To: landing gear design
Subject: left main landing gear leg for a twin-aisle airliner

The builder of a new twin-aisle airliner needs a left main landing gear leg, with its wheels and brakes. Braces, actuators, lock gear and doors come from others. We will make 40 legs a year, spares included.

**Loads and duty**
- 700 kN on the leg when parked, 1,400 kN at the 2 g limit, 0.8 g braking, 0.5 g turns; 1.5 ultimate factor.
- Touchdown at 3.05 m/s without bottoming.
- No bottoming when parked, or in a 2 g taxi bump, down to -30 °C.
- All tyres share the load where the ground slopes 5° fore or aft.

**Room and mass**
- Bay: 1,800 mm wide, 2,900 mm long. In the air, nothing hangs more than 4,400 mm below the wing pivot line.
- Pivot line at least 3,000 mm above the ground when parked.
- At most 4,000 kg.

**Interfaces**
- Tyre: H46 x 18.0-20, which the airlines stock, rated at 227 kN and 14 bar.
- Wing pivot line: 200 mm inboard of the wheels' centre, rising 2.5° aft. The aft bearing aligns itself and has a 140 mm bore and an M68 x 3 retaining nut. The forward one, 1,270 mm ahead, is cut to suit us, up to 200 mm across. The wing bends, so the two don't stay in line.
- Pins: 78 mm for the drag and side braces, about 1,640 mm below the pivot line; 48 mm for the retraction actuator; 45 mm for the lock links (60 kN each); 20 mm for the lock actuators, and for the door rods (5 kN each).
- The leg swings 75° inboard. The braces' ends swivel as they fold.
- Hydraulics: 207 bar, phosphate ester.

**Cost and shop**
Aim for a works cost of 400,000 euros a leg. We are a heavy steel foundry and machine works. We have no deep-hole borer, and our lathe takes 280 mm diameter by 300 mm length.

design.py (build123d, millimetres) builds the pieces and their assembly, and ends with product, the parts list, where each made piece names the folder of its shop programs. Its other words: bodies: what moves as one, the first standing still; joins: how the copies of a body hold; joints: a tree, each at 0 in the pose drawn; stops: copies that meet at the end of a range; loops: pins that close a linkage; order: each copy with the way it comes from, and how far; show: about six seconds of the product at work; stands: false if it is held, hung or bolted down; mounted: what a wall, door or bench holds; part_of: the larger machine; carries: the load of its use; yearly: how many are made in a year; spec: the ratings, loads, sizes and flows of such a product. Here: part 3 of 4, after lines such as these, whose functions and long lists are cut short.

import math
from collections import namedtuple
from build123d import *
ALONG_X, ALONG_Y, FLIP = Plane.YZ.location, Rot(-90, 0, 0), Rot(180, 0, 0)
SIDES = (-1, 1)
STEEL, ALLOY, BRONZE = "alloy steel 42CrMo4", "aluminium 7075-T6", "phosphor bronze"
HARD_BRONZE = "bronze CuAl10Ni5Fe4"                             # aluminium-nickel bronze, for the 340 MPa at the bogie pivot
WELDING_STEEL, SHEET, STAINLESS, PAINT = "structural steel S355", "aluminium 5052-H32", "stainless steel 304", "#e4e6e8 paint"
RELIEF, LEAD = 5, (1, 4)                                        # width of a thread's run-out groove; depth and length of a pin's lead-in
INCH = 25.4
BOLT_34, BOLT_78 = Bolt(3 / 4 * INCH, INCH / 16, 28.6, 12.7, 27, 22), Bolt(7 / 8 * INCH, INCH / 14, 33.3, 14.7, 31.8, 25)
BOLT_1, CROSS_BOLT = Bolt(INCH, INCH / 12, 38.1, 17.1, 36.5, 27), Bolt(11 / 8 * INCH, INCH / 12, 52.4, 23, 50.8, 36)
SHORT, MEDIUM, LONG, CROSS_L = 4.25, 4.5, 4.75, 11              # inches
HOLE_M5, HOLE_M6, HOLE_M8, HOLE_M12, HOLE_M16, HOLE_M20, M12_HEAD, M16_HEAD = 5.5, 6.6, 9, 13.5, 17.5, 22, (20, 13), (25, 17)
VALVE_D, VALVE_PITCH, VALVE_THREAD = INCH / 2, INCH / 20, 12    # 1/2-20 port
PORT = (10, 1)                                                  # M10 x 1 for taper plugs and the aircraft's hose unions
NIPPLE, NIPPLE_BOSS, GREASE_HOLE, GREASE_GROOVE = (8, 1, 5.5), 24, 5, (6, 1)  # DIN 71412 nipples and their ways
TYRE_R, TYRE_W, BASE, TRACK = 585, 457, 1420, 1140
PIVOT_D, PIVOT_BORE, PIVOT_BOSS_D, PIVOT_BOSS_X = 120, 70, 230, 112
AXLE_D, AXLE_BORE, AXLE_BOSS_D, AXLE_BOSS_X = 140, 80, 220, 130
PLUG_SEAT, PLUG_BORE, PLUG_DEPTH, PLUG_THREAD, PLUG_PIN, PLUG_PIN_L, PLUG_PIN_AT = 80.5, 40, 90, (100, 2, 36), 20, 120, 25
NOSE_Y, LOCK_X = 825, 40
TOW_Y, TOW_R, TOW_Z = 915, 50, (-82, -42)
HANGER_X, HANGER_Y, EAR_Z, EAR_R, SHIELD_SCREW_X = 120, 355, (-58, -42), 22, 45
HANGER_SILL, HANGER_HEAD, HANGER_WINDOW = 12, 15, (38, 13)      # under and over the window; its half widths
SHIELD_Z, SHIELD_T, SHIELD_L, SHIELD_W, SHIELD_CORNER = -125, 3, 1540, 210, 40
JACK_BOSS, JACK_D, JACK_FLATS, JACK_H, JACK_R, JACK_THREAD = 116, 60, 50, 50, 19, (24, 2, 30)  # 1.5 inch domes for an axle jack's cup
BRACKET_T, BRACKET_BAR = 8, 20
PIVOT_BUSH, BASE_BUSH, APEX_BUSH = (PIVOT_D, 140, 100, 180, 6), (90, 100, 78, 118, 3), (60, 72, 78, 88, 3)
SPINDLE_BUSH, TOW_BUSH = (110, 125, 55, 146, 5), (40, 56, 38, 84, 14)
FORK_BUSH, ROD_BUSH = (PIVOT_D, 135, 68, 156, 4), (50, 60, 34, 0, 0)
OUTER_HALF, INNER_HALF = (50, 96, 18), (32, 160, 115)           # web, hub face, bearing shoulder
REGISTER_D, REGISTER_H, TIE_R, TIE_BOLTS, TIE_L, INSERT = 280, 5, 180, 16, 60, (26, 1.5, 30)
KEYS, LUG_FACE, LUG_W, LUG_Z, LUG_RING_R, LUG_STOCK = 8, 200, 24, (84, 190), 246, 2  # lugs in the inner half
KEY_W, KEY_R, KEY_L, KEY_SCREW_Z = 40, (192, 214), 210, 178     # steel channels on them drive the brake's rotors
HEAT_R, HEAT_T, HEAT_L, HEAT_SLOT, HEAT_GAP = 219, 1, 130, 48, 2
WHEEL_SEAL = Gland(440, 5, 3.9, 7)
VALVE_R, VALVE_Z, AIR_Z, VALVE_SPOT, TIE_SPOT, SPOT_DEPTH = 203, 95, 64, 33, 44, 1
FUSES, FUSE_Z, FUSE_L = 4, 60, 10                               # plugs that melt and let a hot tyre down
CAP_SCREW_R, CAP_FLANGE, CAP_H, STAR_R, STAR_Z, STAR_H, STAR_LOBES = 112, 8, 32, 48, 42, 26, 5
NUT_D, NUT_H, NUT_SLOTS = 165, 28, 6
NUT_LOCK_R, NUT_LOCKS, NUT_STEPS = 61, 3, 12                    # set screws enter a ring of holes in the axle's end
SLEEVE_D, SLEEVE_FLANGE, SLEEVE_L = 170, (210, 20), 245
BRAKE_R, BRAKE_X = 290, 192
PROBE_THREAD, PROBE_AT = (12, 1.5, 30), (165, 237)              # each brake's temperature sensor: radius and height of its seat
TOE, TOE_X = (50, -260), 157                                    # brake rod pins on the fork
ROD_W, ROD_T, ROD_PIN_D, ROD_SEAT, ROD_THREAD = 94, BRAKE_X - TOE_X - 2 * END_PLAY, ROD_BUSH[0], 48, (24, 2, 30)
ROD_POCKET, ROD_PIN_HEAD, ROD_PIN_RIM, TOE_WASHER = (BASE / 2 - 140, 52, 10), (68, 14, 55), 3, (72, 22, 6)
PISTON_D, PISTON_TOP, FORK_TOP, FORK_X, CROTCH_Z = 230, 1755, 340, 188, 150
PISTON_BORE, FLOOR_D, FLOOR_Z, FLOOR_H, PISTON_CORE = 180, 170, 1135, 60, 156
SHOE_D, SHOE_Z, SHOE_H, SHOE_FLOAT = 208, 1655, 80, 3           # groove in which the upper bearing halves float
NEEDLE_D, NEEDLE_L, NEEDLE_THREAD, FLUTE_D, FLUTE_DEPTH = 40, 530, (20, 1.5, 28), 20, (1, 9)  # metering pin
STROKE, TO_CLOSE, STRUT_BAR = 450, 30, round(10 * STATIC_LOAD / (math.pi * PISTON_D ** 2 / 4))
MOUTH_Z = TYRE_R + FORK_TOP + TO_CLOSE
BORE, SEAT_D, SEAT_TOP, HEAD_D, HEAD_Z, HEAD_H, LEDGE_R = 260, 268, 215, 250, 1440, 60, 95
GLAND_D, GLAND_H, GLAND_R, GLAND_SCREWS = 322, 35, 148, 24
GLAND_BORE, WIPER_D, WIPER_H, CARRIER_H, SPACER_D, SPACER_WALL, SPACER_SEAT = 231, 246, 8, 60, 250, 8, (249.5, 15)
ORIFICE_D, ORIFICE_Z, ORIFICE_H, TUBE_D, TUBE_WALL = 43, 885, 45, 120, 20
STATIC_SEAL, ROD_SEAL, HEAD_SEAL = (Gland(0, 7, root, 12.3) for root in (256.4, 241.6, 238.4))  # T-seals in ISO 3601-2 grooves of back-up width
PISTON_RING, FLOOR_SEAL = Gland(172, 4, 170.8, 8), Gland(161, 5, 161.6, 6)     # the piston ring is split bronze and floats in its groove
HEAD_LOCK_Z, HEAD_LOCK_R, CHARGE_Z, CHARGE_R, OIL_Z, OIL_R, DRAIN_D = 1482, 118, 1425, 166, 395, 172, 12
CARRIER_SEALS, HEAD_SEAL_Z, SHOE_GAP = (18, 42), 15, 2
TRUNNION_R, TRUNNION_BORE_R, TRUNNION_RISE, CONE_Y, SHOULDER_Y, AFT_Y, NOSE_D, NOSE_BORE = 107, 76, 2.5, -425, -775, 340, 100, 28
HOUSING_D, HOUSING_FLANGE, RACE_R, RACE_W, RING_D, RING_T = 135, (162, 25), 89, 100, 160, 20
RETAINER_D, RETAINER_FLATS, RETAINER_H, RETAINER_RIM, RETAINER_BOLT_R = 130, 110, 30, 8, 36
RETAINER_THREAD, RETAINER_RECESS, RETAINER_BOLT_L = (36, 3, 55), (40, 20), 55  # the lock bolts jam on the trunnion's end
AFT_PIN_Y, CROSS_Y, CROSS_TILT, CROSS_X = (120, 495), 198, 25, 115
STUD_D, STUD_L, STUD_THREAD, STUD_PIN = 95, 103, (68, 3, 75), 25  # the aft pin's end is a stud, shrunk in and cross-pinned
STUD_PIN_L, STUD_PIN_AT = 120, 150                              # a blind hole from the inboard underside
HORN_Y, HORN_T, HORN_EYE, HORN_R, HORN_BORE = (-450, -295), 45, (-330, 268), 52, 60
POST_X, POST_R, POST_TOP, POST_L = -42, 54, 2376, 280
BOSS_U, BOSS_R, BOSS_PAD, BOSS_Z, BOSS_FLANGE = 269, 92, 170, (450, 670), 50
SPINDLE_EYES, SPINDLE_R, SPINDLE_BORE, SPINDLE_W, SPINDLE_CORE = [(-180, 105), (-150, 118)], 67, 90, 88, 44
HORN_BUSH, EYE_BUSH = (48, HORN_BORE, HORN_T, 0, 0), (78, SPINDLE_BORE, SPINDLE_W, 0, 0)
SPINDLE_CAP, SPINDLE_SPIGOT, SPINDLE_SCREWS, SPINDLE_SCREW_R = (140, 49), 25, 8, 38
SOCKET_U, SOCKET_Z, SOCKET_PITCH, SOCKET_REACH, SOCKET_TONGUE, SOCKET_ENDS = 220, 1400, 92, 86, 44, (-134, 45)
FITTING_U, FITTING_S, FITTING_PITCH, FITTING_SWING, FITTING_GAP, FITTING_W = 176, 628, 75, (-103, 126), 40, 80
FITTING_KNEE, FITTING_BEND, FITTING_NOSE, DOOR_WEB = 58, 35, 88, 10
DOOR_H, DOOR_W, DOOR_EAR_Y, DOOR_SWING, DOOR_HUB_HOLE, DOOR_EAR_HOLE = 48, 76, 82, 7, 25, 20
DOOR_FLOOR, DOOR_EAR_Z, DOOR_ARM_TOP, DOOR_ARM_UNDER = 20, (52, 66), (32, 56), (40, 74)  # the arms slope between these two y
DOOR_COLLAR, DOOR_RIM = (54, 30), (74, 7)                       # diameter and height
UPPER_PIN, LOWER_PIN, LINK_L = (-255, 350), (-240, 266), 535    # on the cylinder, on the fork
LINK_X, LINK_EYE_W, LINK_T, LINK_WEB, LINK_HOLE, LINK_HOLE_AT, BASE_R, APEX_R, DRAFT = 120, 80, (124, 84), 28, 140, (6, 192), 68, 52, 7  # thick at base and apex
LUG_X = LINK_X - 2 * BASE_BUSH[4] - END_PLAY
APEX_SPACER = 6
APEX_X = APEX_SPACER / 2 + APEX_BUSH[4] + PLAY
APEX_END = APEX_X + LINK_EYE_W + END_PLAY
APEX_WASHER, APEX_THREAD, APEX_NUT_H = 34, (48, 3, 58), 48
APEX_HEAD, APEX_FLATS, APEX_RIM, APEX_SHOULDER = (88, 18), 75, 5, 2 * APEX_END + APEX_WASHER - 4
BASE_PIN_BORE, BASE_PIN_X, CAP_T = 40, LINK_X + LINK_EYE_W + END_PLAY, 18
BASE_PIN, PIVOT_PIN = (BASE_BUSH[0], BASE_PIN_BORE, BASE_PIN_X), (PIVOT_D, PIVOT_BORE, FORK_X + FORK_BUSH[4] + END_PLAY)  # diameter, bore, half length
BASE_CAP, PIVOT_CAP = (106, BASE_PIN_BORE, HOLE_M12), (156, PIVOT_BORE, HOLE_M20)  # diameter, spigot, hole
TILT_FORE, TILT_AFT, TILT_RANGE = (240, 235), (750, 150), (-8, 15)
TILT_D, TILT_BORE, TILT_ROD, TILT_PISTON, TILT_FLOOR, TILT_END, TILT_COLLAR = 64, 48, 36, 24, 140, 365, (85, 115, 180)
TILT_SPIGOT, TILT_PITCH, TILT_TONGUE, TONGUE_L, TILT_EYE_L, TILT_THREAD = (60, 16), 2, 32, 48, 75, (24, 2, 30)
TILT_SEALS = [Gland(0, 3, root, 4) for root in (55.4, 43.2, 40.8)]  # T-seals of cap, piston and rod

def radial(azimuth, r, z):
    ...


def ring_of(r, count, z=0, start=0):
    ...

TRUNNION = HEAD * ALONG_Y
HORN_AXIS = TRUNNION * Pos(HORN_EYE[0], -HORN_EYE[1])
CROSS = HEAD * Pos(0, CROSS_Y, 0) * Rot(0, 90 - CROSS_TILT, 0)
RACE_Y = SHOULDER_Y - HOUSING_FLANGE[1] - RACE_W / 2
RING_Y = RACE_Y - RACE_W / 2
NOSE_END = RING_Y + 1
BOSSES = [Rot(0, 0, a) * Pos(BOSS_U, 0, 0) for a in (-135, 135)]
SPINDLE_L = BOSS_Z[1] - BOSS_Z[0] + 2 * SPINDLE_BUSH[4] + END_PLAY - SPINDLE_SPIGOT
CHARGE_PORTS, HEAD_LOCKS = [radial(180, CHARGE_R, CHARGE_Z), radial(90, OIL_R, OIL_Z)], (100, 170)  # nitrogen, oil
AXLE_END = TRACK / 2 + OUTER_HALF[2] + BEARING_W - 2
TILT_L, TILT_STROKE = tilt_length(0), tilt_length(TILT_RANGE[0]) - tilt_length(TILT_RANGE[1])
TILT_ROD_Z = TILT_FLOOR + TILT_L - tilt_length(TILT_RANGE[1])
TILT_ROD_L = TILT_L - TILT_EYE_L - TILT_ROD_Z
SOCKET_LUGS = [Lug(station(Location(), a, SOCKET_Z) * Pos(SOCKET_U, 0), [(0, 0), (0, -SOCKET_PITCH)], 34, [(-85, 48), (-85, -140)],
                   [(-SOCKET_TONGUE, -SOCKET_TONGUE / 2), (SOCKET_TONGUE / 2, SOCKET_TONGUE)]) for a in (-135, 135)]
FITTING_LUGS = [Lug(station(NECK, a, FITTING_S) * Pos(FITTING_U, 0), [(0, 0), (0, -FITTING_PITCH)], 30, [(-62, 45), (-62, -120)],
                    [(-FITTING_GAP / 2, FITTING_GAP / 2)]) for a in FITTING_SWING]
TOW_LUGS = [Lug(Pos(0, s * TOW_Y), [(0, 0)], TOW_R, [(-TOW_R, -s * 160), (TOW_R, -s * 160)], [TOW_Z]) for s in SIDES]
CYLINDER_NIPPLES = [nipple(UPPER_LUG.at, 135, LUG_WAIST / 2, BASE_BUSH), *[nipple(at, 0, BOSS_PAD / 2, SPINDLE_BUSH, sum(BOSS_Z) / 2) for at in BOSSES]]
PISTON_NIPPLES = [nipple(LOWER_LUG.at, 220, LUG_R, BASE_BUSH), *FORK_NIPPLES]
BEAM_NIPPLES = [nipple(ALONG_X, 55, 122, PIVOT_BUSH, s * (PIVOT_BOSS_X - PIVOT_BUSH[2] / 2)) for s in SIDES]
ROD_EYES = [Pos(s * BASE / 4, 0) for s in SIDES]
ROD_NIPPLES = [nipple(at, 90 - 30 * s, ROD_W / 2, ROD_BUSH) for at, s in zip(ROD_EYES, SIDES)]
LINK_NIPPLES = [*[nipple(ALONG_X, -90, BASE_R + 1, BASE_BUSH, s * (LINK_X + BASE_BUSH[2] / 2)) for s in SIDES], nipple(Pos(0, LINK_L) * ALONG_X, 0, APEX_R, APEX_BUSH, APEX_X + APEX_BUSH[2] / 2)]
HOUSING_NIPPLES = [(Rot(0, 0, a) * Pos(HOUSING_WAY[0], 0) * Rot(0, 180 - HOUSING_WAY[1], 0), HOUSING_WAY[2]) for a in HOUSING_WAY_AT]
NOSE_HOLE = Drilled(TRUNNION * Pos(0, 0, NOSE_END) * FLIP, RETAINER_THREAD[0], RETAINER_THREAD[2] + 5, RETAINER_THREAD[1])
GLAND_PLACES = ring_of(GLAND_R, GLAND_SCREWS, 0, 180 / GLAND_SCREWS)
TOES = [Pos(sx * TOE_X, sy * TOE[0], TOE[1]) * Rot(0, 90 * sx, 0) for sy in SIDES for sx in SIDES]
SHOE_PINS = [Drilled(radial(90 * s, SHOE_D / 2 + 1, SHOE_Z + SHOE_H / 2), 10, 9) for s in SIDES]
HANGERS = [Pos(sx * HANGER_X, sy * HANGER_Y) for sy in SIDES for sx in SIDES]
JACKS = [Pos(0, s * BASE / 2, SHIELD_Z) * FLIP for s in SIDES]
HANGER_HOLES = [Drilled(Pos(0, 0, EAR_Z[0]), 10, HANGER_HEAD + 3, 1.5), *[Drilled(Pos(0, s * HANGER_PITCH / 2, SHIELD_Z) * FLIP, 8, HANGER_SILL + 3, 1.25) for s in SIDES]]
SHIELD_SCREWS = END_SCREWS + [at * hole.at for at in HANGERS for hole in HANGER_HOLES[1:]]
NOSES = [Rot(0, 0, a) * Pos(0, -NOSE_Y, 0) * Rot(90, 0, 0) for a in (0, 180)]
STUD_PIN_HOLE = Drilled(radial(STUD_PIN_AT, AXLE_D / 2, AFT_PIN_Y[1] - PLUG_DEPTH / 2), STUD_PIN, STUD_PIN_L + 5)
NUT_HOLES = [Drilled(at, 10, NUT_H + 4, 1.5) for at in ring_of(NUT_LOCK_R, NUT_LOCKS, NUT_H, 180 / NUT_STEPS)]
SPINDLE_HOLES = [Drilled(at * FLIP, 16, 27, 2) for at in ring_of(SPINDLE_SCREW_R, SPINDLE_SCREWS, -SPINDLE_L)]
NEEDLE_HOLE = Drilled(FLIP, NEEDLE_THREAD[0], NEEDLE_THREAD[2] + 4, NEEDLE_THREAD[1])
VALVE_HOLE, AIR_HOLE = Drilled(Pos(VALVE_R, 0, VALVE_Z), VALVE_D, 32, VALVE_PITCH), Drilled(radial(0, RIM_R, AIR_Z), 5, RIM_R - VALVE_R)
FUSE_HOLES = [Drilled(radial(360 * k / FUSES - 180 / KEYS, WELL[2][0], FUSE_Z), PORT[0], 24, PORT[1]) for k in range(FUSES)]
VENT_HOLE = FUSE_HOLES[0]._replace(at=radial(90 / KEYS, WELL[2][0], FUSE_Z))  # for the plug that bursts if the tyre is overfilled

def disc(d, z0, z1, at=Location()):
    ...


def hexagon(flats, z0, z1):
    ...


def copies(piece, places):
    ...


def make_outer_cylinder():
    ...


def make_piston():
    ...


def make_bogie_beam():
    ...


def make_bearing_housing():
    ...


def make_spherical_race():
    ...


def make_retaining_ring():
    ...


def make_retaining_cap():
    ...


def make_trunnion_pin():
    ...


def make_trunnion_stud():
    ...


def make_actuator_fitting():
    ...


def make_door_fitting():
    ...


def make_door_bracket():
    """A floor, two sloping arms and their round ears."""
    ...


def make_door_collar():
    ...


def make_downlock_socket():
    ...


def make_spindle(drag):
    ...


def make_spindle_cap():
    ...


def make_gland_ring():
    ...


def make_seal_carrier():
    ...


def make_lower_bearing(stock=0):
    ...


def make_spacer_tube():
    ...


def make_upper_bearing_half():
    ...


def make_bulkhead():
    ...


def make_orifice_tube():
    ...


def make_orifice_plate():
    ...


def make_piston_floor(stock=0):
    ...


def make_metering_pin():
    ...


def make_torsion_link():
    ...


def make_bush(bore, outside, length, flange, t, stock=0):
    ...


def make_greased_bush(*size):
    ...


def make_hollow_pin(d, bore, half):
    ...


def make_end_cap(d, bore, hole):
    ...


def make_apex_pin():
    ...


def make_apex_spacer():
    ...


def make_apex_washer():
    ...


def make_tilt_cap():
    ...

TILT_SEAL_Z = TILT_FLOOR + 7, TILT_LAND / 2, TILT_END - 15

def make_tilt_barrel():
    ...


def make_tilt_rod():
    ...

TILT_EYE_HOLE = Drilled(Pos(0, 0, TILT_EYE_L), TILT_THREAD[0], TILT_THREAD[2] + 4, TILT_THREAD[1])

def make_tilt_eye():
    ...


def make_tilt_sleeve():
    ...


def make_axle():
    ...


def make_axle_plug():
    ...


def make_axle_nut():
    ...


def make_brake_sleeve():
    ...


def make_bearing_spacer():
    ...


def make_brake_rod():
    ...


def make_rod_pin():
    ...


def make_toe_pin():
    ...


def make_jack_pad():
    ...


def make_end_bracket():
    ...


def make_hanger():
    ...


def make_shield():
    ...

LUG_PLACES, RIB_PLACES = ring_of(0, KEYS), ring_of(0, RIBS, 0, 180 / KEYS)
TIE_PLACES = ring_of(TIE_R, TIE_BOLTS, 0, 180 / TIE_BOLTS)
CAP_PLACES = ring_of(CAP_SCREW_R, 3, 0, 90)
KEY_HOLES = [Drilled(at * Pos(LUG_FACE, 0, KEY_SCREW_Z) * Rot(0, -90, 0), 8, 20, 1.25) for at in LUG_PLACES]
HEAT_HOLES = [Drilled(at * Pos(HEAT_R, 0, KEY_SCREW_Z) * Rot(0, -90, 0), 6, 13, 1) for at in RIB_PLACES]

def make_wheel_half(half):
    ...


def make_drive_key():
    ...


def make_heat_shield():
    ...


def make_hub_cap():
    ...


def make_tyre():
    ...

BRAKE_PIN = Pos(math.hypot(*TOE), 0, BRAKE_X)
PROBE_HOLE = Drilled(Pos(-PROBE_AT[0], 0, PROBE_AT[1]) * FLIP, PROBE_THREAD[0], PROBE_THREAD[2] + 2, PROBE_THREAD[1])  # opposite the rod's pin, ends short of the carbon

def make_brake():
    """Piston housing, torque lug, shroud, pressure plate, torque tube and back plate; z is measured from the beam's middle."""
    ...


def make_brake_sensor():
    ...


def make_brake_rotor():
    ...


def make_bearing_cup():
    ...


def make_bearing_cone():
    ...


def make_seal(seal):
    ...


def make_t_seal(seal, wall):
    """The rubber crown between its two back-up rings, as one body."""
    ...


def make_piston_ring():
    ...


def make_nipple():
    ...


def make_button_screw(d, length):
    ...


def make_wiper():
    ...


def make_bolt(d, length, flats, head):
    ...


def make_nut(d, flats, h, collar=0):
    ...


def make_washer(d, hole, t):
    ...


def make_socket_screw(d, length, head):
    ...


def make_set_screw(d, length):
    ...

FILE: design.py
def make_valve():
    with BuildPart() as part:
        add([disc(VALVE_D, -VALVE_THREAD, 0), hexagon(27, 0, 14), disc(16, 14, 24), hexagon(19, 24, 42)])
    return part.part

# ---------------------------------------------------------------- Places in the product

LEG, BOGIE = Pos(0, 0, MOUTH_Z), Pos(0, 0, TYRE_R)
CORNERS = [(sx, sy) for sy in SIDES for sx in SIDES]
STUBS = [BOGIE * Pos(0, sy * BASE / 2) * Rot(0, 90 * sx, 0) for sx, sy in CORNERS]
WHEELS = [at * Pos(0, 0, TRACK / 2) * Rot(0, 0, turn) for at, turn in zip(STUBS, (40, 130, 300, 225))]
BRAKES = [at * Rot(0, 0, math.degrees(math.atan2(sy * TOE[0], -sx * TOE[1]))) for at, (sx, sy) in zip(STUBS, CORNERS)]
BEARINGS = [at * side * Pos(0, 0, half[2]) for at in WHEELS for side, half in ((Location(), OUTER_HALF), (FLIP, INNER_HALF))]
UPPER, LOWER = Vector(0, UPPER_PIN[0], MOUTH_Z + UPPER_PIN[1]), Vector(0, LOWER_PIN[0], TYRE_R + LOWER_PIN[1])
APEX = (UPPER + LOWER) / 2 + (UPPER - LOWER).normalized().rotate(Axis.X, 90) * math.sqrt(LINK_L ** 2 - ((UPPER - LOWER).length / 2) ** 2)
LINKS = [Plane(pin, x_dir=(s, 0, 0), z_dir=Vector(s, 0, 0).cross(APEX - pin)).location for pin, s in ((UPPER, 1), (LOWER, -1))]
FORE, AFT = (Vector(0, y, TYRE_R + z) for y, z in (TILT_FORE, TILT_AFT))
TILT = Plane(AFT, x_dir=(1, 0, 0), z_dir=FORE - AFT).location
SPINDLES = [LEG * Pos(at.position) * Pos(0, 0, BOSS_Z[1] + SPINDLE_BUSH[4]) for at in BOSSES]
POST = LEG * Pos(POST_X, 0, POST_TOP)
FORWARD = LEG * TRUNNION * FLIP                                 # z runs forward along the trunnion
HOUSING = FORWARD * Pos(0, 0, -SHOULDER_Y)
BASE_CAPS = [Pos(pin) * Rot(0, 90 * s, 0) * Pos(0, 0, BASE_PIN_X) for pin in (UPPER, LOWER) for s in SIDES]
PIVOT_CAPS = [BOGIE * Rot(0, 90 * s, 0) * Pos(0, 0, PIVOT_PIN[2]) for s in SIDES]
RODS = [BOGIE * Pos(sx * (TOE_X + BRAKE_X) / 2, sy * (TOE[0] + BASE / 4), TOE[1]) * ALONG_X for sx, sy in CORNERS]
BASE_BUSHES = [at * Pos(s * LINK_X, 0) * Rot(0, -90 * s, 0) for at in LINKS for s in SIDES] + [Pos(pin) * Rot(0, 90 * s, 0) * Pos(0, 0, LUG_X) for pin in (UPPER, LOWER) for s in SIDES]
NIPPLE_HOSTS = {"leg": (LEG, CYLINDER_NIPPLES), "piston": (BOGIE, PISTON_NIPPLES), "bogie": (BOGIE, BEAM_NIPPLES), "upper link": (LINKS[0], LINK_NIPPLES), "lower link": (LINKS[1], LINK_NIPPLES),
                **{f"rod {k + 1}": (at, ROD_NIPPLES) for k, at in enumerate(RODS)}, "housing": (HOUSING, HOUSING_NIPPLES)}
NIPPLES = [(body, host * at) for body, (host, nipples) in NIPPLE_HOSTS.items() for at, _ in nipples]
AFT_PIN = LEG * TRUNNION * Rot(0, 0, -CROSS_TILT)
# Through bolts: place of the middle with z toward the head, grip on the head's side, grip on the nut's side
FITTING_A, FITTING_B = (LEG * lug.at for lug in FITTING_LUGS)
SOCKET_D_AT, SOCKET_E_AT = (LEG * lug.at for lug in SOCKET_LUGS)
OVER, HALF = Rot(0, 180, 0), FITTING_W / 2
DOOR_BOLTS = [(FITTING_A, HALF, HALF + DOOR_WEB)]
BOLTS_34 = [(at, HALF, HALF) for at in (FITTING_B * OVER, Pos(FORE) * Rot(0, -90, 0), Pos(AFT) * Rot(0, -90, 0))]
BOLTS_1 = [(at, SOCKET_TONGUE, SOCKET_TONGUE) for at in (SOCKET_D_AT * OVER, SOCKET_E_AT)]
BOLTS_78 = [(at * Pos(0, -drop), a, b) for bolts, drop in ((DOOR_BOLTS, FITTING_PITCH), (BOLTS_1, SOCKET_PITCH)) for at, a, b in bolts]
AFT_BOLTS = [(FITTING_B * OVER * Pos(0, -FITTING_PITCH), HALF, HALF)]
BOLTS_CROSS = [(LEG * CROSS * OVER, CROSS_X, CROSS_X)]


def heads(bolts, size, inches):
    bolt = make_bolt(size.d, inches * INCH, size.flats, size.head)
    return [at * Pos(0, 0, grip) * bolt for at, grip, _ in bolts]


def nuts(bolts, size):
    nut = make_nut(size.d, size.nut_flats, size.nut_h - 6, 6)
    return [at * OVER * Pos(0, 0, grip) * nut for at, _, grip in bolts]


if __name__ == "__main__":
    assembly = Compound(children=[
        FORWARD * Pos(0, 0, -RACE_Y) * make_spherical_race(),  # Spherical race-1
        HOUSING * make_bearing_housing(),  # Bearing housing-1
        FORWARD * Pos(0, 0, -RING_Y) * make_retaining_ring(),  # Retaining ring-1
        FORWARD * Pos(0, 0, RING_T - RING_Y) * FLIP * make_retaining_cap(),  # Retaining cap-1
        *copies(make_bolt(16, RETAINER_BOLT_L, 24, 10), [FORWARD * at for at in ring_of(RETAINER_BOLT_R, 2, RETAINER_BOLT_L - NOSE_END, 90)]),  # Cap lock bolt
        AFT_PIN * make_trunnion_pin(),  # Trunnion pin-1
        AFT_PIN * Pos(0, 0, AFT_PIN_Y[1]) * make_trunnion_stud(),  # Trunnion stud-1
        AFT_PIN * STUD_PIN_HOLE.at * Pos(0, 0, -3) * disc(STUD_PIN, -STUD_PIN_L, 0),  # Stud pin-1
        *heads(BOLTS_CROSS, CROSS_BOLT, CROSS_L),  # Cross bolt
        *nuts(BOLTS_CROSS, CROSS_BOLT),  # Cross bolt nut
        *copies(make_actuator_fitting(), [FITTING_A, FITTING_B]),  # Actuator fitting
        FITTING_A * OVER * Pos(0, 0, HALF) * make_door_fitting(),  # Door fitting-1
        POST * Rot(0, 0, DOOR_SWING) * make_door_bracket(),  # Door bracket-1
        POST * Pos(0, 0, DOOR_FLOOR) * make_door_collar(),  # Door collar-1
        POST * Pos(0, 0, DOOR_FLOOR + DOOR_COLLAR[1]) * make_bolt(24, 80, 36, 15),  # Door bracket bolt-1
        *copies(make_downlock_socket(), [SOCKET_D_AT, SOCKET_E_AT]),  # Downlock socket
        *heads(BOLTS_34, BOLT_34, SHORT),  # Small bolt
        *heads(DOOR_BOLTS, BOLT_34, MEDIUM),  # Door fitting bolt
        *nuts(BOLTS_34 + DOOR_BOLTS, BOLT_34),  # Small nut
        *heads(BOLTS_78, BOLT_78, LONG),  # Middle bolt
        *heads(AFT_BOLTS, BOLT_78, SHORT),  # Aft fitting bolt
        *nuts(BOLTS_78 + AFT_BOLTS, BOLT_78),  # Middle nut
        *heads(BOLTS_1, BOLT_1, LONG),  # Large bolt
        *nuts(BOLTS_1, BOLT_1),  # Large nut
        *copies(make_bush(*SPINDLE_BUSH), [LEG * at * end for at in BOSSES for end in (Pos(0, 0, BOSS_Z[1]), Pos(0, 0, BOSS_Z[0]) * FLIP)]),  # Spindle bush
        *copies(make_bush(*HORN_BUSH), [LEG * HORN_AXIS * end for end in (Pos(0, 0, HORN_Y[0]) * FLIP, Pos(0, 0, HORN_Y[1]))]),  # Horn bush
        SPINDLES[0] * make_spindle(True),  # Drag spindle-1
        SPINDLES[1] * make_spindle(False),  # Side spindle-1
        *copies(make_bush(*EYE_BUSH), [at * Plane.XZ.location * Pos(*SPINDLE_EYES[drag], SPINDLE_W / 2) for at, drag in zip(SPINDLES, (True, False))]),  # Eye bush
        *copies(make_spindle_cap(), [at * Pos(0, 0, -SPINDLE_L) * FLIP for at in SPINDLES]),  # Spindle cap
        *copies(make_socket_screw(16, 55, 24), [at * h.at * Pos(0, 0, SPINDLE_CAP[1] - M16_HEAD[1]) for at in SPINDLES for h in SPINDLE_HOLES]),  # Spindle screw
        *copies(make_wheel_half(OUTER_HALF), WHEELS),  # Outer wheel half
        LEG * Pos(0, 0, HEAD_Z) * make_bulkhead(),  # Bulkhead-1
        LEG * Pos(0, 0, HEAD_Z + HEAD_SEAL_Z) * make_t_seal(HEAD_SEAL, HEAD_D),  # Bulkhead seal-1
        *copies(make_set_screw(16, 40), [LEG * radial(a, HEAD_LOCK_R + 40, HEAD_LOCK_Z) for a in HEAD_LOCKS]),  # Bulkhead screw
        LEG * Pos(0, 0, ORIFICE_Z + ORIFICE_H) * make_orifice_tube(),  # Orifice tube-1
        LEG * Pos(0, 0, ORIFICE_Z) * make_orifice_plate(),  # Orifice plate-1
        LEG * Pos(0, 0, ORIFICE_Z + ORIFICE_H / 3) * make_piston_ring(),  # Piston ring-1
        *copies(make_valve(), [*[at * VALVE_HOLE.at for at in WHEELS], *[LEG * at for at in CHARGE_PORTS]]),  # Charging valve
        LEG * FLIP * make_gland_ring(),  # Gland ring-1
        LEG * Pos(0, 0, GLAND_H - WIPER_H) * FLIP * make_wiper(),  # Scraper-1
        *copies(make_socket_screw(12, 45, 18), [LEG * Pos(0, 0, M12_HEAD[1]) * at * FLIP for at in GLAND_PLACES]),  # Gland screw
        LEG * Pos(0, 0, GLAND_H) * make_seal_carrier(),  # Seal carrier-1
        LEG * Pos(0, 0, GLAND_H + CARRIER_SEALS[0]) * make_t_seal(ROD_SEAL, PISTON_D),  # Dynamic seal-1
        LEG * Pos(0, 0, GLAND_H + CARRIER_SEALS[1]) * make_t_seal(STATIC_SEAL, SEAT_D),  # Static seal-1
        LEG * Pos(0, 0, GLAND_H + CARRIER_H) * make_lower_bearing(),  # Lower bearing-1
        LEG * Pos(0, 0, SEAT_TOP - SPACER_SEAT[1]) * make_spacer_tube(),  # Spacer tube-1
        BOGIE * make_piston(),  # Piston-1
        *copies(make_upper_bearing_half(), [BOGIE * Pos(0, 0, SHOE_Z) * Rot(0, 0, a) for a in (0, 180)]),  # Upper bearing half
        *copies(disc(10, 0, 30), [BOGIE * h.at * Pos(0, 0, -h.depth) for h in SHOE_PINS]),  # Bearing dowel

        BOGIE * Pos(0, 0, FLOOR_Z) * make_piston_floor(),  # Piston floor-1
        BOGIE * Pos(0, 0, FLOOR_Z + FLOOR_H / 2) * make_seal(FLOOR_SEAL),  # Floor seal-1
        BOGIE * Pos(0, 0, FLOOR_Z + FLOOR_H) * make_metering_pin(),  # Metering pin-1
        *copies(make_torsion_link(), LINKS),  # Torsion link

        *copies(make_greased_bush(*BASE_BUSH), BASE_BUSHES),  # Base bush
        *copies(make_greased_bush(*APEX_BUSH), [at * Pos(APEX_X, LINK_L) * Rot(0, -90, 0) for at in LINKS]),  # Apex bush
        *copies(make_hollow_pin(*BASE_PIN), [Pos(pin) * ALONG_X for pin in (UPPER, LOWER)]),  # Base pin
        *copies(make_end_cap(*BASE_CAP), BASE_CAPS),  # Base cap
        *copies(disc(12, -480, 0), [Pos(pin) * Pos(240, 0) * ALONG_X for pin in (UPPER, LOWER)]),  # Base tie rod
        *copies(make_nut(12, 18, 10.8, 3.6), [at * Pos(0, 0, CAP_T) for at in BASE_CAPS]),  # Base nut
        Pos(APEX) * Pos(-APEX_END, 0) * ALONG_X * make_apex_pin(),  # Apex pin-1
        Pos(APEX) * Pos(-APEX_SPACER / 2, 0) * ALONG_X * make_apex_spacer(),  # Apex spacer-1
        Pos(APEX) * Pos(APEX_END, 0) * ALONG_X * make_apex_washer(),  # Apex washer-1
        Pos(APEX) * Pos(APEX_END + APEX_WASHER, 0) * ALONG_X * make_nut(APEX_THREAD[0], APEX_FLATS, APEX_NUT_H - 12, 12),  # Apex nut-1
        BOGIE * make_bogie_beam(),  # Bogie beam-1
        *copies(make_greased_bush(*PIVOT_BUSH), [BOGIE * Rot(0, 90 * s, 0) * Pos(0, 0, PIVOT_BOSS_X) for s in SIDES]),  # Pivot bush
        *copies(make_greased_bush(*FORK_BUSH), [BOGIE * Rot(0, 90 * s, 0) * Pos(0, 0, FORK_X) for s in SIDES]),  # Fork bush
        BOGIE * ALONG_X * make_hollow_pin(*PIVOT_PIN),  # Pivot pin-1
        *copies(make_end_cap(*PIVOT_CAP), PIVOT_CAPS),  # Pivot cap
        BOGIE * Pos(240, 0) * ALONG_X * disc(20, -480, 0),  # Pivot tie rod-1
        *copies(make_nut(20, 30, 18, 6), [at * Pos(0, 0, CAP_T) for at in PIVOT_CAPS]),  # Pivot nut
        *copies(make_bush(*TOW_BUSH), [BOGIE * lug.at * Pos(0, 0, TOW_Z[1]) for lug in TOW_LUGS]),  # Tow bush
        *copies(make_axle(), [BOGIE * Rot(0, 0, a) * Pos(0, -BASE / 2) * Rot(0, 90, 0) for a in (0, 180)]),  # Axle
        *copies(make_axle_plug(), [at * Pos(0, 0, AXLE_END) for at in STUBS]),  # Axle plug
        *copies(disc(PLUG_PIN, 0, PLUG_PIN_L), [at * radial(90, -PLUG_PIN_L / 2, AXLE_END - PLUG_PIN_AT) for at in STUBS]),  # Plug pin
        *copies(make_wheel_half(INNER_HALF), [at * FLIP for at in WHEELS]),  # Inner wheel half
        *copies(make_end_bracket(), [BOGIE * at for at in NOSES]),  # End bracket
        *copies(make_bolt(16, 90, 24, 10), [BOGIE * at * Pos(s * LOCK_X, 0, BRACKET_BAR) for at in NOSES for s in SIDES]),  # Axle lock bolt
        *copies(make_hanger(), [BOGIE * at for at in HANGERS]),  # Hanger
        *copies(disc(10, -45, 0), [BOGIE * at * Pos(0, 0, EAR_Z[0] - HANGER_HEAD + 45) for at in HANGERS]),  # Hanger stud
        *copies(make_nut(10, 16, 8.4, 3), [BOGIE * at * Pos(0, 0, EAR_Z[1]) for at in HANGERS]),  # Hanger nut
        BOGIE * make_shield(),  # Shield-1
        *copies(make_bolt(8, 16, 13, 5.3), [BOGIE * at * Pos(0, 0, SHIELD_T) for at in SHIELD_SCREWS]),  # Shield bolt
        *copies(make_jack_pad(), [BOGIE * at * FLIP for at in JACKS]),  # Jack pad
        *copies(make_nipple(), [at for _, at in NIPPLES]),  # Grease nipple
        TILT * make_tilt_cap(),  # Tilt cap-1
        TILT * make_tilt_barrel(),  # Tilt barrel-1
        TILT * Pos(0, 0, TILT_ROD_Z) * make_tilt_rod(),  # Tilt rod-1
        TILT * Pos(0, 0, TILT_L) * FLIP * make_tilt_eye(),  # Tilt eye-1
        *copies(make_tilt_sleeve(), [Pos(pin) * ALONG_X for pin in (FORE, AFT)]),  # Tilt sleeve
        TILT * Pos(0, 0, TILT_SEAL_Z[0]) * make_t_seal(TILT_SEALS[0], TILT_SPIGOT[0]),  # Tilt cap seal-1
        TILT * Pos(0, 0, TILT_ROD_Z + TILT_SEAL_Z[1]) * make_t_seal(TILT_SEALS[1], TILT_BORE),  # Tilt piston seal-1
        TILT * Pos(0, 0, TILT_SEAL_Z[2]) * make_t_seal(TILT_SEALS[2], TILT_ROD),  # Tilt rod seal-1
        *copies(make_brake_sleeve(), [at * Pos(0, 0, AXLE_BOSS_X) for at in STUBS]),  # Brake sleeve
        *copies(make_bearing_spacer(), [at * Pos(0, 0, AXLE_BOSS_X + SLEEVE_L) for at in STUBS]),  # Bearing spacer
        *copies(make_brake(), BRAKES),  # Brake
        *copies(make_brake_rotor(), WHEELS),  # Brake rotor
        *copies(make_brake_sensor(), [at * PROBE_HOLE.at for at in BRAKES]),  # Brake sensor
        *copies(make_brake_rod(), RODS),  # Brake rod
        *copies(make_greased_bush(*ROD_BUSH), [at * eye * Pos(0, 0, ROD_BUSH[2] / 2) for at in RODS for eye in ROD_EYES]),  # Rod bush
        *copies(make_rod_pin(), [at * BRAKE_PIN for at in BRAKES]),  # Rod pin
        *copies(make_toe_pin(), [BOGIE * Pos(0, s * TOE[0], TOE[1]) * ALONG_X for s in SIDES]),  # Toe pin
        *copies(make_washer(*TOE_WASHER), [BOGIE * at * Pos(0, 0, BRAKE_X - TOE_X) for at in TOES]),  # Toe washer
        *copies(make_bolt(20, 35, 30, 12.5), [BOGIE * at * Pos(0, 0, BRAKE_X - TOE_X + TOE_WASHER[2]) for at in TOES]),  # Toe bolt
        *copies(make_set_screw(PORT[0], FUSE_L), [at * FLIP * h.at * Pos(0, 0, -3) for at in WHEELS for h in FUSE_HOLES]),  # Fusible plug
        *copies(make_set_screw(PORT[0], FUSE_L), [at * FLIP * VENT_HOLE.at * Pos(0, 0, -3) for at in WHEELS]),  # Relief plug
        *copies(make_seal(WHEEL_SEAL), [at * Pos(0, 0, -WHEEL_SEAL.root / 2) for at in WHEELS]),  # Wheel seal
        *copies(make_washer(INSERT[0], 20, INSERT[2]), [at * place * Pos(0, 0, 0.5) for at in WHEELS for place in TIE_PLACES]),  # Tie insert
        *copies(make_bolt(20, TIE_L, 27, 18) + disc(43, 0, 3), [at * FLIP * place * Pos(0, 0, INNER_HALF[0] - SPOT_DEPTH) for at in WHEELS for place in TIE_PLACES]),  # Tie bolt
        *copies(make_heat_shield(), [at * FLIP for at in WHEELS]),  # Heat shield
        *copies(make_button_screw(6, 12), [at * FLIP * h.at * Pos(0, 0, HEAT_T) for at in WHEELS for h in HEAT_HOLES]),  # Heat shield screw
        *copies(make_drive_key(), [at * FLIP * lug * Plane((KEY_R[0], 0, LUG_Z[0]), x_dir=(0, 0, 1), z_dir=(1, 0, 0)).location for at in WHEELS for lug in LUG_PLACES]),  # Drive key
        *copies(make_button_screw(8, 25), [at * FLIP * h.at * Pos(0, 0, LUG_FACE - KEY_R[0]) for at in WHEELS for h in KEY_HOLES]),  # Key screw
        *copies(make_tyre(), WHEELS),  # Tyre
        *copies(make_bearing_cup(), BEARINGS),  # Bearing cup
        *copies(make_bearing_cone(), BEARINGS),  # Bearing cone
        *copies(make_axle_nut(), [at * Pos(0, 0, AXLE_END + 2) for at in STUBS]),  # Axle nut
        *copies(make_set_screw(10, 40), [at * Pos(0, 0, AXLE_END + 2) * h.at for at in STUBS for h in NUT_HOLES]),  # Nut lock screw
        *copies(make_hub_cap(), [at * Pos(0, 0, OUTER_HALF[1]) for at in WHEELS]),  # Hub cap
        *copies(make_socket_screw(5, 16, 8.5), [at * place * Pos(0, 0, OUTER_HALF[1] + CAP_FLANGE) for at in WHEELS for place in CAP_PLACES]),  # Hub cap screw
        LEG * make_outer_cylinder(),  # Outer cylinder-1
    ])


def made(material, finish, *names, **more):
    return {n: {"folder": n.lower().replace(" ", "_"), "material": material, "finish": finish, **more} for n in names}


def thread(male, d, pitch, z0, z1, at=Location()):
    return [{"male": male, "d": d, "pitch": pitch, "from": list((at * Pos(0, 0, z0)).position), "to": list((at * Pos(0, 0, z1)).position)}]


def threaded(name, finish, *threads):
    return made(STEEL, finish, name, threads=sum(threads, []))


def bought(name, what, *threads, material=STEEL, finish="zinc steel"):
    return {name: {"bought": what, "finish": finish, "material": material, "threads": thread(*threads)}}


def inch_bolt(name, size, standard, inches):
    return bought(name, f"hexagon bolt {standard} UNF x {inches} in, grade 8", True, size.d, size.pitch, 2 * size.d + 6 - inches * INCH, -inches * INCH)


def inch_nut(name, size, standard):
    return bought(name, f"nylon-insert lock nut {standard} UNF", False, size.d, size.pitch, 0, size.nut_h)


def names(piece, *numbers):
    return [f"{piece}-{n}" for n in numbers]


def block(piece, k, size):
    """The copies that belong to the k-th of several like groups."""
    return names(piece, *range((k - 1) * size + 1, k * size + 1))


def put(pieces, way=None, travel=150, **more):
    step = {"put": [pieces] if isinstance(pieces, str) else pieces, **more}
    return step if way is None else {**step, "from": list(way.z_axis.direction if isinstance(way, Location) else way), "travel": travel}


def bolted(bolt, nut, bolts, *numbers, travel=140, nuts_from=0):
    return [step for n in numbers for step in (put(f"{bolt}-{n}", bolts[n - 1][0], travel), put(f"{nut}-{nuts_from + n}", bolts[n - 1][0] * OVER, 55))]


def hinge(name, on, moves, at, axis=(1, 0, 0), **more):
    return {"name": name, "type": "hinge", "on": on, "moves": moves, "at": list(at), "axis": list(axis), **more}


def slide(name, on, moves, at, axis, ends, **more):
    return {**hinge(name, on, moves, at, axis, range=ends, **more), "type": "slide"}


UP, DOWN, OUT, IN, AHEAD, BACK = (0, 0, 1), (0, 0, -1), (1, 0, 0), (-1, 0, 0), (0, -1, 0), (0, 1, 0)
FOUR = (1, 2, 3, 4)
SLIDING = ["Piston-1", *names("Bearing dowel", 1, 2), "Piston floor-1", "Floor seal-1", "Metering pin-1", *names("Base bush", 7, 8), *names("Fork bush", 1, 2)]
RECOIL_SHUT, RECOIL_OPEN = ({f"recoil valve {k}": lift for k in (1, 2)} for lift in (SHOE_FLOAT, 0))


def nipples_of(body):
    return [f"Grease nipple-{n}" for n, (host, _) in enumerate(NIPPLES, 1) if host == body]


def nipple_steps(body):
    return [put(f"Grease nipple-{n}", at, 20) for n, (host, at) in enumerate(NIPPLES, 1) if host == body]


def wheel_steps(k):
    out, inward = STUBS[k - 1], STUBS[k - 1] * FLIP
    sx, sy = CORNERS[k - 1]
    outer, inner = ([f"Bearing cup-{n}", f"Bearing cone-{n}"] for n in (2 * k - 1, 2 * k))  # the cups go into heated hubs before their cones
    radially = lambda piece, holes: [put(n, WHEELS[k - 1] * FLIP * hole.at, 40) for n, hole in zip(block(piece, k, len(holes)), holes)]
    half = {"group": f"outer half {k}", "steps": [put(f"Outer wheel half-{k}"), put(block("Tie insert", k, TIE_BOLTS), inward, 40)]}
    return [put(f"Brake sleeve-{k}", out, 600), put([f"Brake-{k}", f"Brake rotor-{k}"], out, 600), put(f"Brake sensor-{k}", path=[[-80 * sx, 0, 0], [0, 700 * sy, 0]]), put(f"Bearing spacer-{k}", out, 350),
            {"group": f"wheel {k}", "steps": [put(f"Inner wheel half-{k}"), *radially("Fusible plug", FUSE_HOLES), *radially("Relief plug", [VENT_HOLE]),
                                              put(f"Wheel seal-{k}", out), put(f"Tyre-{k}", out, 450), half, put(f"@outer half {k}", out, 300),
                                              put(block("Tie bolt", k, TIE_BOLTS), inward, 260), put(f"Heat shield-{k}", inward), *radially("Heat shield screw", HEAT_HOLES),
                                              put(block("Drive key", k, KEYS), inward), *radially("Key screw", KEY_HOLES), put(f"Charging valve-{k}", out), put(outer, out), put(inner, inward)]},
            put(f"@wheel {k}", out, 450), put(f"Axle nut-{k}", out), put(block("Nut lock screw", k, NUT_LOCKS), out), put(f"Hub cap-{k}", out), put(block("Hub cap screw", k, 3), out)]


def link_steps(k):
    return [{"group": f"link {k}", "steps": [put(f"Torsion link-{k}"), put(f"Base bush-{2 * k - 1}", LINKS[k - 1].x_axis.direction, 100),
                                             put(f"Base bush-{2 * k}", -LINKS[k - 1].x_axis.direction, 100), put(f"Apex bush-{k}", -LINKS[k - 1].x_axis.direction, 100), *nipple_steps(("upper link", "lower link")[k - 1])]},
            put(f"@link {k}", (0, -1, 1 - k), 600), put(f"Base pin-{k}", OUT, 450), put(f"Base cap-{2 * k - 1}", IN), put(f"Base cap-{2 * k}", OUT),
            put(f"Base tie rod-{k}", OUT, 520), put(f"Base nut-{2 * k - 1}", IN), put(f"Base nut-{2 * k}", OUT)]


def rod_steps(k):
    return [{"group": f"rod {k}", "steps": [put(f"Brake rod-{k}"), put(block("Rod bush", k, 2), OUT, 40), *nipple_steps(f"rod {k}")]},
            *[put(n, STUBS[k - 1], 60) for n in (f"@rod {k}", f"Toe washer-{k}", f"Toe bolt-{k}")]]


def axle_steps(k):
    return [{"group": f"axle {k}", "steps": [put(f"Axle-{k}"), put(f"Axle plug-{2 * k - 1}", IN), put(f"Axle plug-{2 * k}", OUT), put(block("Plug pin", k, 2), BACK)]},
            put(f"@axle {k}", OUT, 900), put(f"End bracket-{k}", NOSES[k - 1], 40), put(block("Axle lock bolt", k, 2), NOSES[k - 1], 100)]


ORDER = [
    put("Outer cylinder-1"), put("Base bush-5", IN, 90), put("Base bush-6", OUT, 90), *nipple_steps("leg"),
    put(names("Spindle bush", 1, 3), UP, 90), put(names("Spindle bush", 2, 4), path=[[0, 0, -58], [-300, 0, 0]]), put("Horn bush-1", FORWARD, 60), put("Horn bush-2", TRUNNION, 60),
    *[step for k, side in ((1, "Drag"), (2, "Side")) for step in ({"group": f"spindle {k}", "steps": [put(f"{side} spindle-1"), put(f"Eye bush-{k}", AHEAD, 100)]}, put(f"@spindle {k}", UP, 250))],
    put(names("Spindle cap", 1, 2), DOWN, 30), put(block("Spindle screw", 1, 2 * SPINDLE_SCREWS), DOWN, 75),
    {"group": "orifice", "steps": [put("Bulkhead-1"), put("Orifice tube-1", DOWN), put("Orifice plate-1", DOWN), put("Bulkhead seal-1", UP), put("Piston ring-1", DOWN)]},
    put("@orifice", DOWN, 1550), *[put(f"Bulkhead screw-{k + 1}", radial(a, 0, 0), 60) for k, a in enumerate(HEAD_LOCKS)], *[put(f"Charging valve-{n}", at, 40) for n, at in enumerate(CHARGE_PORTS, 5)],

    {"group": "piston", "steps": [
        put("Piston-1"), put(["Base bush-7", "Fork bush-1"], IN, 90), put(["Base bush-8", "Fork bush-2"], OUT, 90), *nipple_steps("piston"),
        {"group": "floor", "steps": [put("Piston floor-1"), put("Floor seal-1", UP), put("Metering pin-1", UP)]}, put("@floor", UP, 650),
        {"group": "gland", "steps": [put("Gland ring-1"), put("Scraper-1", UP)]}, put("@gland", UP, 1450),
        {"group": "carrier", "steps": [put("Seal carrier-1"), put("Dynamic seal-1", DOWN), put("Static seal-1", UP)]}, put("@carrier", UP, 1450),
        {"group": "bearing", "steps": [put("Lower bearing-1"), put("Spacer tube-1", UP)]}, put("@bearing", UP, 1400),
        put("Bearing dowel-1", AHEAD), put("Bearing dowel-2", BACK), put("Upper bearing half-1", BACK), put("Upper bearing half-2", AHEAD)]},
    put("@piston", DOWN, 1450),
    put(block("Gland screw", 1, GLAND_SCREWS), DOWN, 70, aside={n: [0, 0, TO_CLOSE - STROKE + SHOE_FLOAT] for n in SLIDING + nipples_of("piston") + names("Upper bearing half", 1, 2)}),
    *link_steps(1), *link_steps(2),
    put("Apex spacer-1", AHEAD), put("Apex pin-1", IN, 300), put("Apex washer-1", OUT), put("Apex nut-1", OUT),

    {"group": "beam", "steps": [put("Bogie beam-1"), put("Pivot bush-1", IN), put("Pivot bush-2", OUT), *nipple_steps("bogie"), *axle_steps(1), *axle_steps(2), put(names("Tow bush", 1, 2), UP),
                                *[step for k in FOUR for step in ({"group": f"hanger {k}", "steps": [put(f"Hanger-{k}"), put(f"Hanger stud-{k}", UP, 40)]}, put(f"@hanger {k}", DOWN))],
                                put(names("Hanger nut", *FOUR), UP, 200)]},
    put("@beam", DOWN, 520), put("Pivot pin-1", OUT, 420), put("Pivot cap-1", IN), put("Pivot cap-2", OUT), put("Pivot tie rod-1", OUT, 500), put("Pivot nut-1", IN), put("Pivot nut-2", OUT),
    {"group": "tilt", "steps": [put("Tilt barrel-1"), put("Tilt rod seal-1", TILT), put("Tilt cap seal-1", TILT * FLIP),
                                {"group": "tilt rod", "steps": [put("Tilt rod-1"), put("Tilt piston seal-1", TILT * FLIP)]}, put("@tilt rod", TILT * FLIP, 360),
                                put("Tilt eye-1", TILT), put("Tilt cap-1", TILT * FLIP), put(names("Tilt sleeve", 1, 2), OUT, 50)]},
    put("@tilt", path=[[0, 0, 160], [0, 700, 0]]), *bolted("Small bolt", "Small nut", BOLTS_34, 2, 3),
    put("Shield-1", DOWN, 200), put(block("Shield bolt", 1, len(SHIELD_SCREWS)), DOWN, 40), put(names("Jack pad", 1, 2), DOWN, 40),
    {"group": "housing", "steps": [put("Bearing housing-1"), *nipple_steps("housing")]},
    *[put(n, FORWARD) for n in ("@housing", "Spherical race-1", "Retaining ring-1", "Retaining cap-1", names("Cap lock bolt", 1, 2))],
    {"group": "aft pin", "steps": [put("Trunnion pin-1"), put("Trunnion stud-1", TRUNNION), put("Stud pin-1", AFT_PIN * STUD_PIN_HOLE.at)]}, put("@aft pin", TRUNNION, 260), *bolted("Cross bolt", "Cross bolt nut", BOLTS_CROSS, 1, travel=300),
    put("Actuator fitting-1", FITTING_A.x_axis.direction), put("Actuator fitting-2", FITTING_B.x_axis.direction), put("Door fitting-1", FITTING_A * OVER),
    put("Downlock socket-1", SOCKET_D_AT.x_axis.direction), put("Downlock socket-2", SOCKET_E_AT.x_axis.direction),
    *bolted("Small bolt", "Small nut", BOLTS_34, 1), *bolted("Door fitting bolt", "Small nut", DOOR_BOLTS, 1, nuts_from=3),
    *bolted("Middle bolt", "Middle nut", BOLTS_78, 1, 2, 3), *bolted("Aft fitting bolt", "Middle nut", AFT_BOLTS, 1, nuts_from=3), *bolted("Large bolt", "Large nut", BOLTS_1, 1, 2),
    put("Door bracket-1", OUT), put("Door collar-1", UP), put("Door bracket bolt-1", UP),
    put(names("Toe pin", 1, 2), OUT, 400),
    *[step for steps in (rod_steps, wheel_steps) for k in FOUR for step in steps(k)],
    *[put(f"Rod pin-{k}", STUBS[k - 1] * FLIP, 120) for k in FOUR]]
# Last, the closed strut is filled through its oil valve until the gas valve runs over, extended, and charged with nitrogen to CHARGE_BAR; all nipples are greased

product = {
    "name": "Four-wheel main landing gear leg",
    "yearly": 40,
    "part_of": "twin-aisle airliner",
    "stands": False,
    "mounted": ["Spherical race-1", "Trunnion pin-1"],
    "pieces": {
        **threaded("Outer cylinder", PAINT, thread(False, *RETAINER_THREAD[:2], 0, -NOSE_HOLE.depth, NOSE_HOLE.at)),
        **threaded("Bogie beam", PAINT, *[thread(False, *JACK_THREAD[:2], 0, -JACK_THREAD[2] - 4, at) for at in JACKS]),
        **threaded("Jack pad", "zinc steel", thread(True, *JACK_THREAD[:2], RELIEF, JACK_THREAD[2])),
        **made(STEEL, "nickel", "Drive key"), **made(STAINLESS, "stainless steel", "Heat shield"),
        **made(STEEL, PAINT, "Torsion link", "Drag spindle", "Side spindle", "Downlock socket", "Brake rod"),
        **made(STEEL, "chrome", "Piston", "Trunnion pin", "Base pin", "Pivot pin", "Toe pin", "Axle"),
        **made(STEEL, "zinc steel", "Bearing housing", "Retaining ring", "Spindle cap", "Base cap", "Pivot cap", "Apex spacer", "Apex washer",
               "Brake sleeve", "Bearing spacer", "Trunnion stud", "Door collar"),
        **made(STEEL, "blackened steel", "Spacer tube"),
        **made(WELDING_STEEL, "blackened steel", "Bulkhead", "Orifice tube", "Orifice plate"),
        **made(HARD_BRONZE, "bronze", "Pivot bush", "Fork bush"),
        **made(BRONZE, "bronze", "Spherical race", "Lower bearing", "Upper bearing half", "Spindle bush", "Base bush", "Apex bush", "Rod bush", "Tow bush", "Tilt sleeve",
               "Horn bush", "Eye bush"),
        **made(ALLOY, PAINT, "Actuator fitting", "Door fitting", "Door bracket"),
        **made(ALLOY, "aluminium", "Gland ring", "Seal carrier", "End bracket", "Outer wheel half", "Inner wheel half", "Hub cap"),
        **made(ALLOY, "aluminium", "Hanger", threads=[t for h in HANGER_HOLES for t in thread(False, h.d, h.pitch, 0, 3 - h.depth, h.at)]),
        **made(SHEET, "aluminium", "Shield"),
        **threaded("Piston floor", "blackened steel", thread(True, *NEEDLE_THREAD[:2], FLOOR_H + RELIEF, FLOOR_H + NEEDLE_THREAD[2])),
        **threaded("Metering pin", "blackened steel", thread(False, *NEEDLE_THREAD[:2], 0, NEEDLE_HOLE.depth)),
        **threaded("Apex pin", "zinc steel", thread(True, *APEX_THREAD[:2], APEX_SHOULDER + RELIEF, APEX_SHOULDER + APEX_THREAD[2])),
        **threaded("Retaining cap", "zinc steel", thread(True, *RETAINER_THREAD[:2], RING_T + RELIEF, RING_T + RETAINER_THREAD[2])),
        **threaded("Axle plug", "zinc steel", thread(True, *PLUG_THREAD[:2], RELIEF, PLUG_THREAD[2])),
        **threaded("Axle nut", "zinc steel", thread(False, *PLUG_THREAD[:2], 0, NUT_H)),
        **threaded("Rod pin", "zinc steel", thread(True, *ROD_THREAD[:2], ROD_SEAT + RELIEF, ROD_SEAT + ROD_THREAD[2])),
        **threaded("Tilt cap", PAINT, thread(False, TILT_D, TILT_PITCH, TILT_FLOOR + TILT_SPIGOT[1] + RELIEF, TILT_COLLAR[2])),
        **threaded("Tilt barrel", PAINT, thread(True, TILT_D, TILT_PITCH, TILT_FLOOR + TILT_SPIGOT[1] + 1, TILT_COLLAR[2] + 3)),
        **threaded("Tilt rod", "chrome", thread(True, *TILT_THREAD[:2], TILT_ROD_L + RELIEF, TILT_ROD_L + TILT_THREAD[2])),
        **threaded("Tilt eye", "zinc steel", thread(False, *TILT_THREAD[:2], TILT_EYE_L - TILT_EYE_HOLE.depth, TILT_EYE_L)),
        "Tyre": {"bought": "aircraft tyre H46 x 18.0 - 20, 32 ply, tubeless", "material": "rubber NR", "finish": "black rubber", "grams": 100000},
        "Brake": {"bought": "multi-disc carbon brake 207 bar", "finish": "#8d9094 paint", "material": STEEL, "grams": 60000, "threads": thread(False, *ROD_THREAD[:2], ROD_SEAT, ROD_SEAT + 34, BRAKE_PIN) + thread(False, *PROBE_THREAD[:2], 0, -PROBE_HOLE.depth, PROBE_HOLE.at)},
        **bought("Brake sensor", "brake temperature sensor, thermocouple, M12x1.5", True, *PROBE_THREAD[:2], 0, -PROBE_THREAD[2], material=STAINLESS, finish="stainless steel"),
        "Brake rotor": {"bought": "multi-disc carbon brake 207 bar", "finish": "blackened steel", "material": STEEL, "grams": 28000},
        **{n: {"bought": "taper roller bearing 32028, 140 x 210 x 45, with its sealing ring", "finish": "steel", "material": "bearing steel 100Cr6"} for n in ("Bearing cup", "Bearing cone")},
        **bought("Charging valve", "charging valve 1/2-20, 345 bar, with seal", True, VALVE_D, VALVE_PITCH, 0, -VALVE_THREAD, material=STAINLESS, finish="stainless steel"),
        **bought("Grease nipple", "grease nipple DIN 71412 A M8x1 taper", True, *NIPPLE[:2], 0, -NIPPLE[2]),
        **bought("Tie bolt", f"hexagon flange bolt DIN 6921 M20x{TIE_L}, class 12.9, black oxide", True, 20, 2.5, 46 - TIE_L, -TIE_L, finish="blackened steel"),
        "Tie insert": {"bought": "keyed self-locking thread insert M20 in M26x1.5, 30 long", "finish": "steel", "material": STEEL,
                       "threads": thread(True, *INSERT[:2], 0, INSERT[2]) + thread(False, 20, 2.5, 0, INSERT[2])},
        **{n: {"bought": f"hardened dowel pin ISO 8735 {d} x {length}", "finish": "steel", "material": "bearing steel 100Cr6"} for n, d, length in (
            ("Stud pin", STUD_PIN, STUD_PIN_L), ("Plug pin", PLUG_PIN, PLUG_PIN_L))},
        "Piston ring": {"bought": f"step-cut piston ring {PISTON_BORE} x {PISTON_RING.bore} x {PISTON_RING.width}", "finish": "bronze", "material": BRONZE},
        **bought("Fusible plug", "fusible plug M10x1 taper, melts at 180 C", True, *PORT, 0, -FUSE_L, material="brass C360", finish="brass"),
        **bought("Relief plug", "over-pressure relief plug M10x1 taper, 5 bore, bursts at 28 bar", True, *PORT, 0, -FUSE_L, material=STAINLESS, finish="stainless steel"),
        **bought("Apex nut", "nylon-insert lock nut DIN 985 M48x3", False, *APEX_THREAD[:2], 0, APEX_NUT_H),
        "Toe washer": {"bought": "large washer ISO 7094, 22 x 72 x 6", "finish": "zinc steel", "material": "mild steel S235"},
        "Scraper": {"bought": f"wiper ring {PISTON_D} x {WIPER_D} x {WIPER_H}", "material": "rubber NBR", "finish": "black rubber"},
        **{n: {"bought": f"T-seal with two back-up rings, 345 bar, for {d} x {s.root} x {s.width}", "material": "rubber NBR", "finish": "black rubber"} for n, s, d in (
            ("Static seal", STATIC_SEAL, SEAT_D), ("Dynamic seal", ROD_SEAL, PISTON_D), ("Bulkhead seal", HEAD_SEAL, HEAD_D))},
        **{n: {"bought": f"ORING {s.bore}x{s.cord}", "material": "rubber NBR"} for n, s in (("Floor seal", FLOOR_SEAL), ("Wheel seal", WHEEL_SEAL))},
        # The strut holds mineral oil, the tilt cylinder the aircraft's phosphate ester
        **{f"Tilt {n} seal": {"bought": f"T-seal with two back-up rings, 345 bar, for {d} x {s.root} x {s.width}", "material": "rubber EPDM", "finish": "black rubber"}
           for n, s, d in zip(("cap", "piston", "rod"), TILT_SEALS, (TILT_SPIGOT[0], TILT_BORE, TILT_ROD))},
        **inch_bolt("Small bolt", BOLT_34, "3/4-16", SHORT), **inch_bolt("Door fitting bolt", BOLT_34, "3/4-16", MEDIUM), **inch_nut("Small nut", BOLT_34, "3/4-16"),
        **inch_bolt("Middle bolt", BOLT_78, "7/8-14", LONG), **inch_bolt("Aft fitting bolt", BOLT_78, "7/8-14", SHORT), **inch_nut("Middle nut", BOLT_78, "7/8-14"),
        **inch_bolt("Large bolt", BOLT_1, "1-12", LONG), **inch_nut("Large nut", BOLT_1, "1-12"),
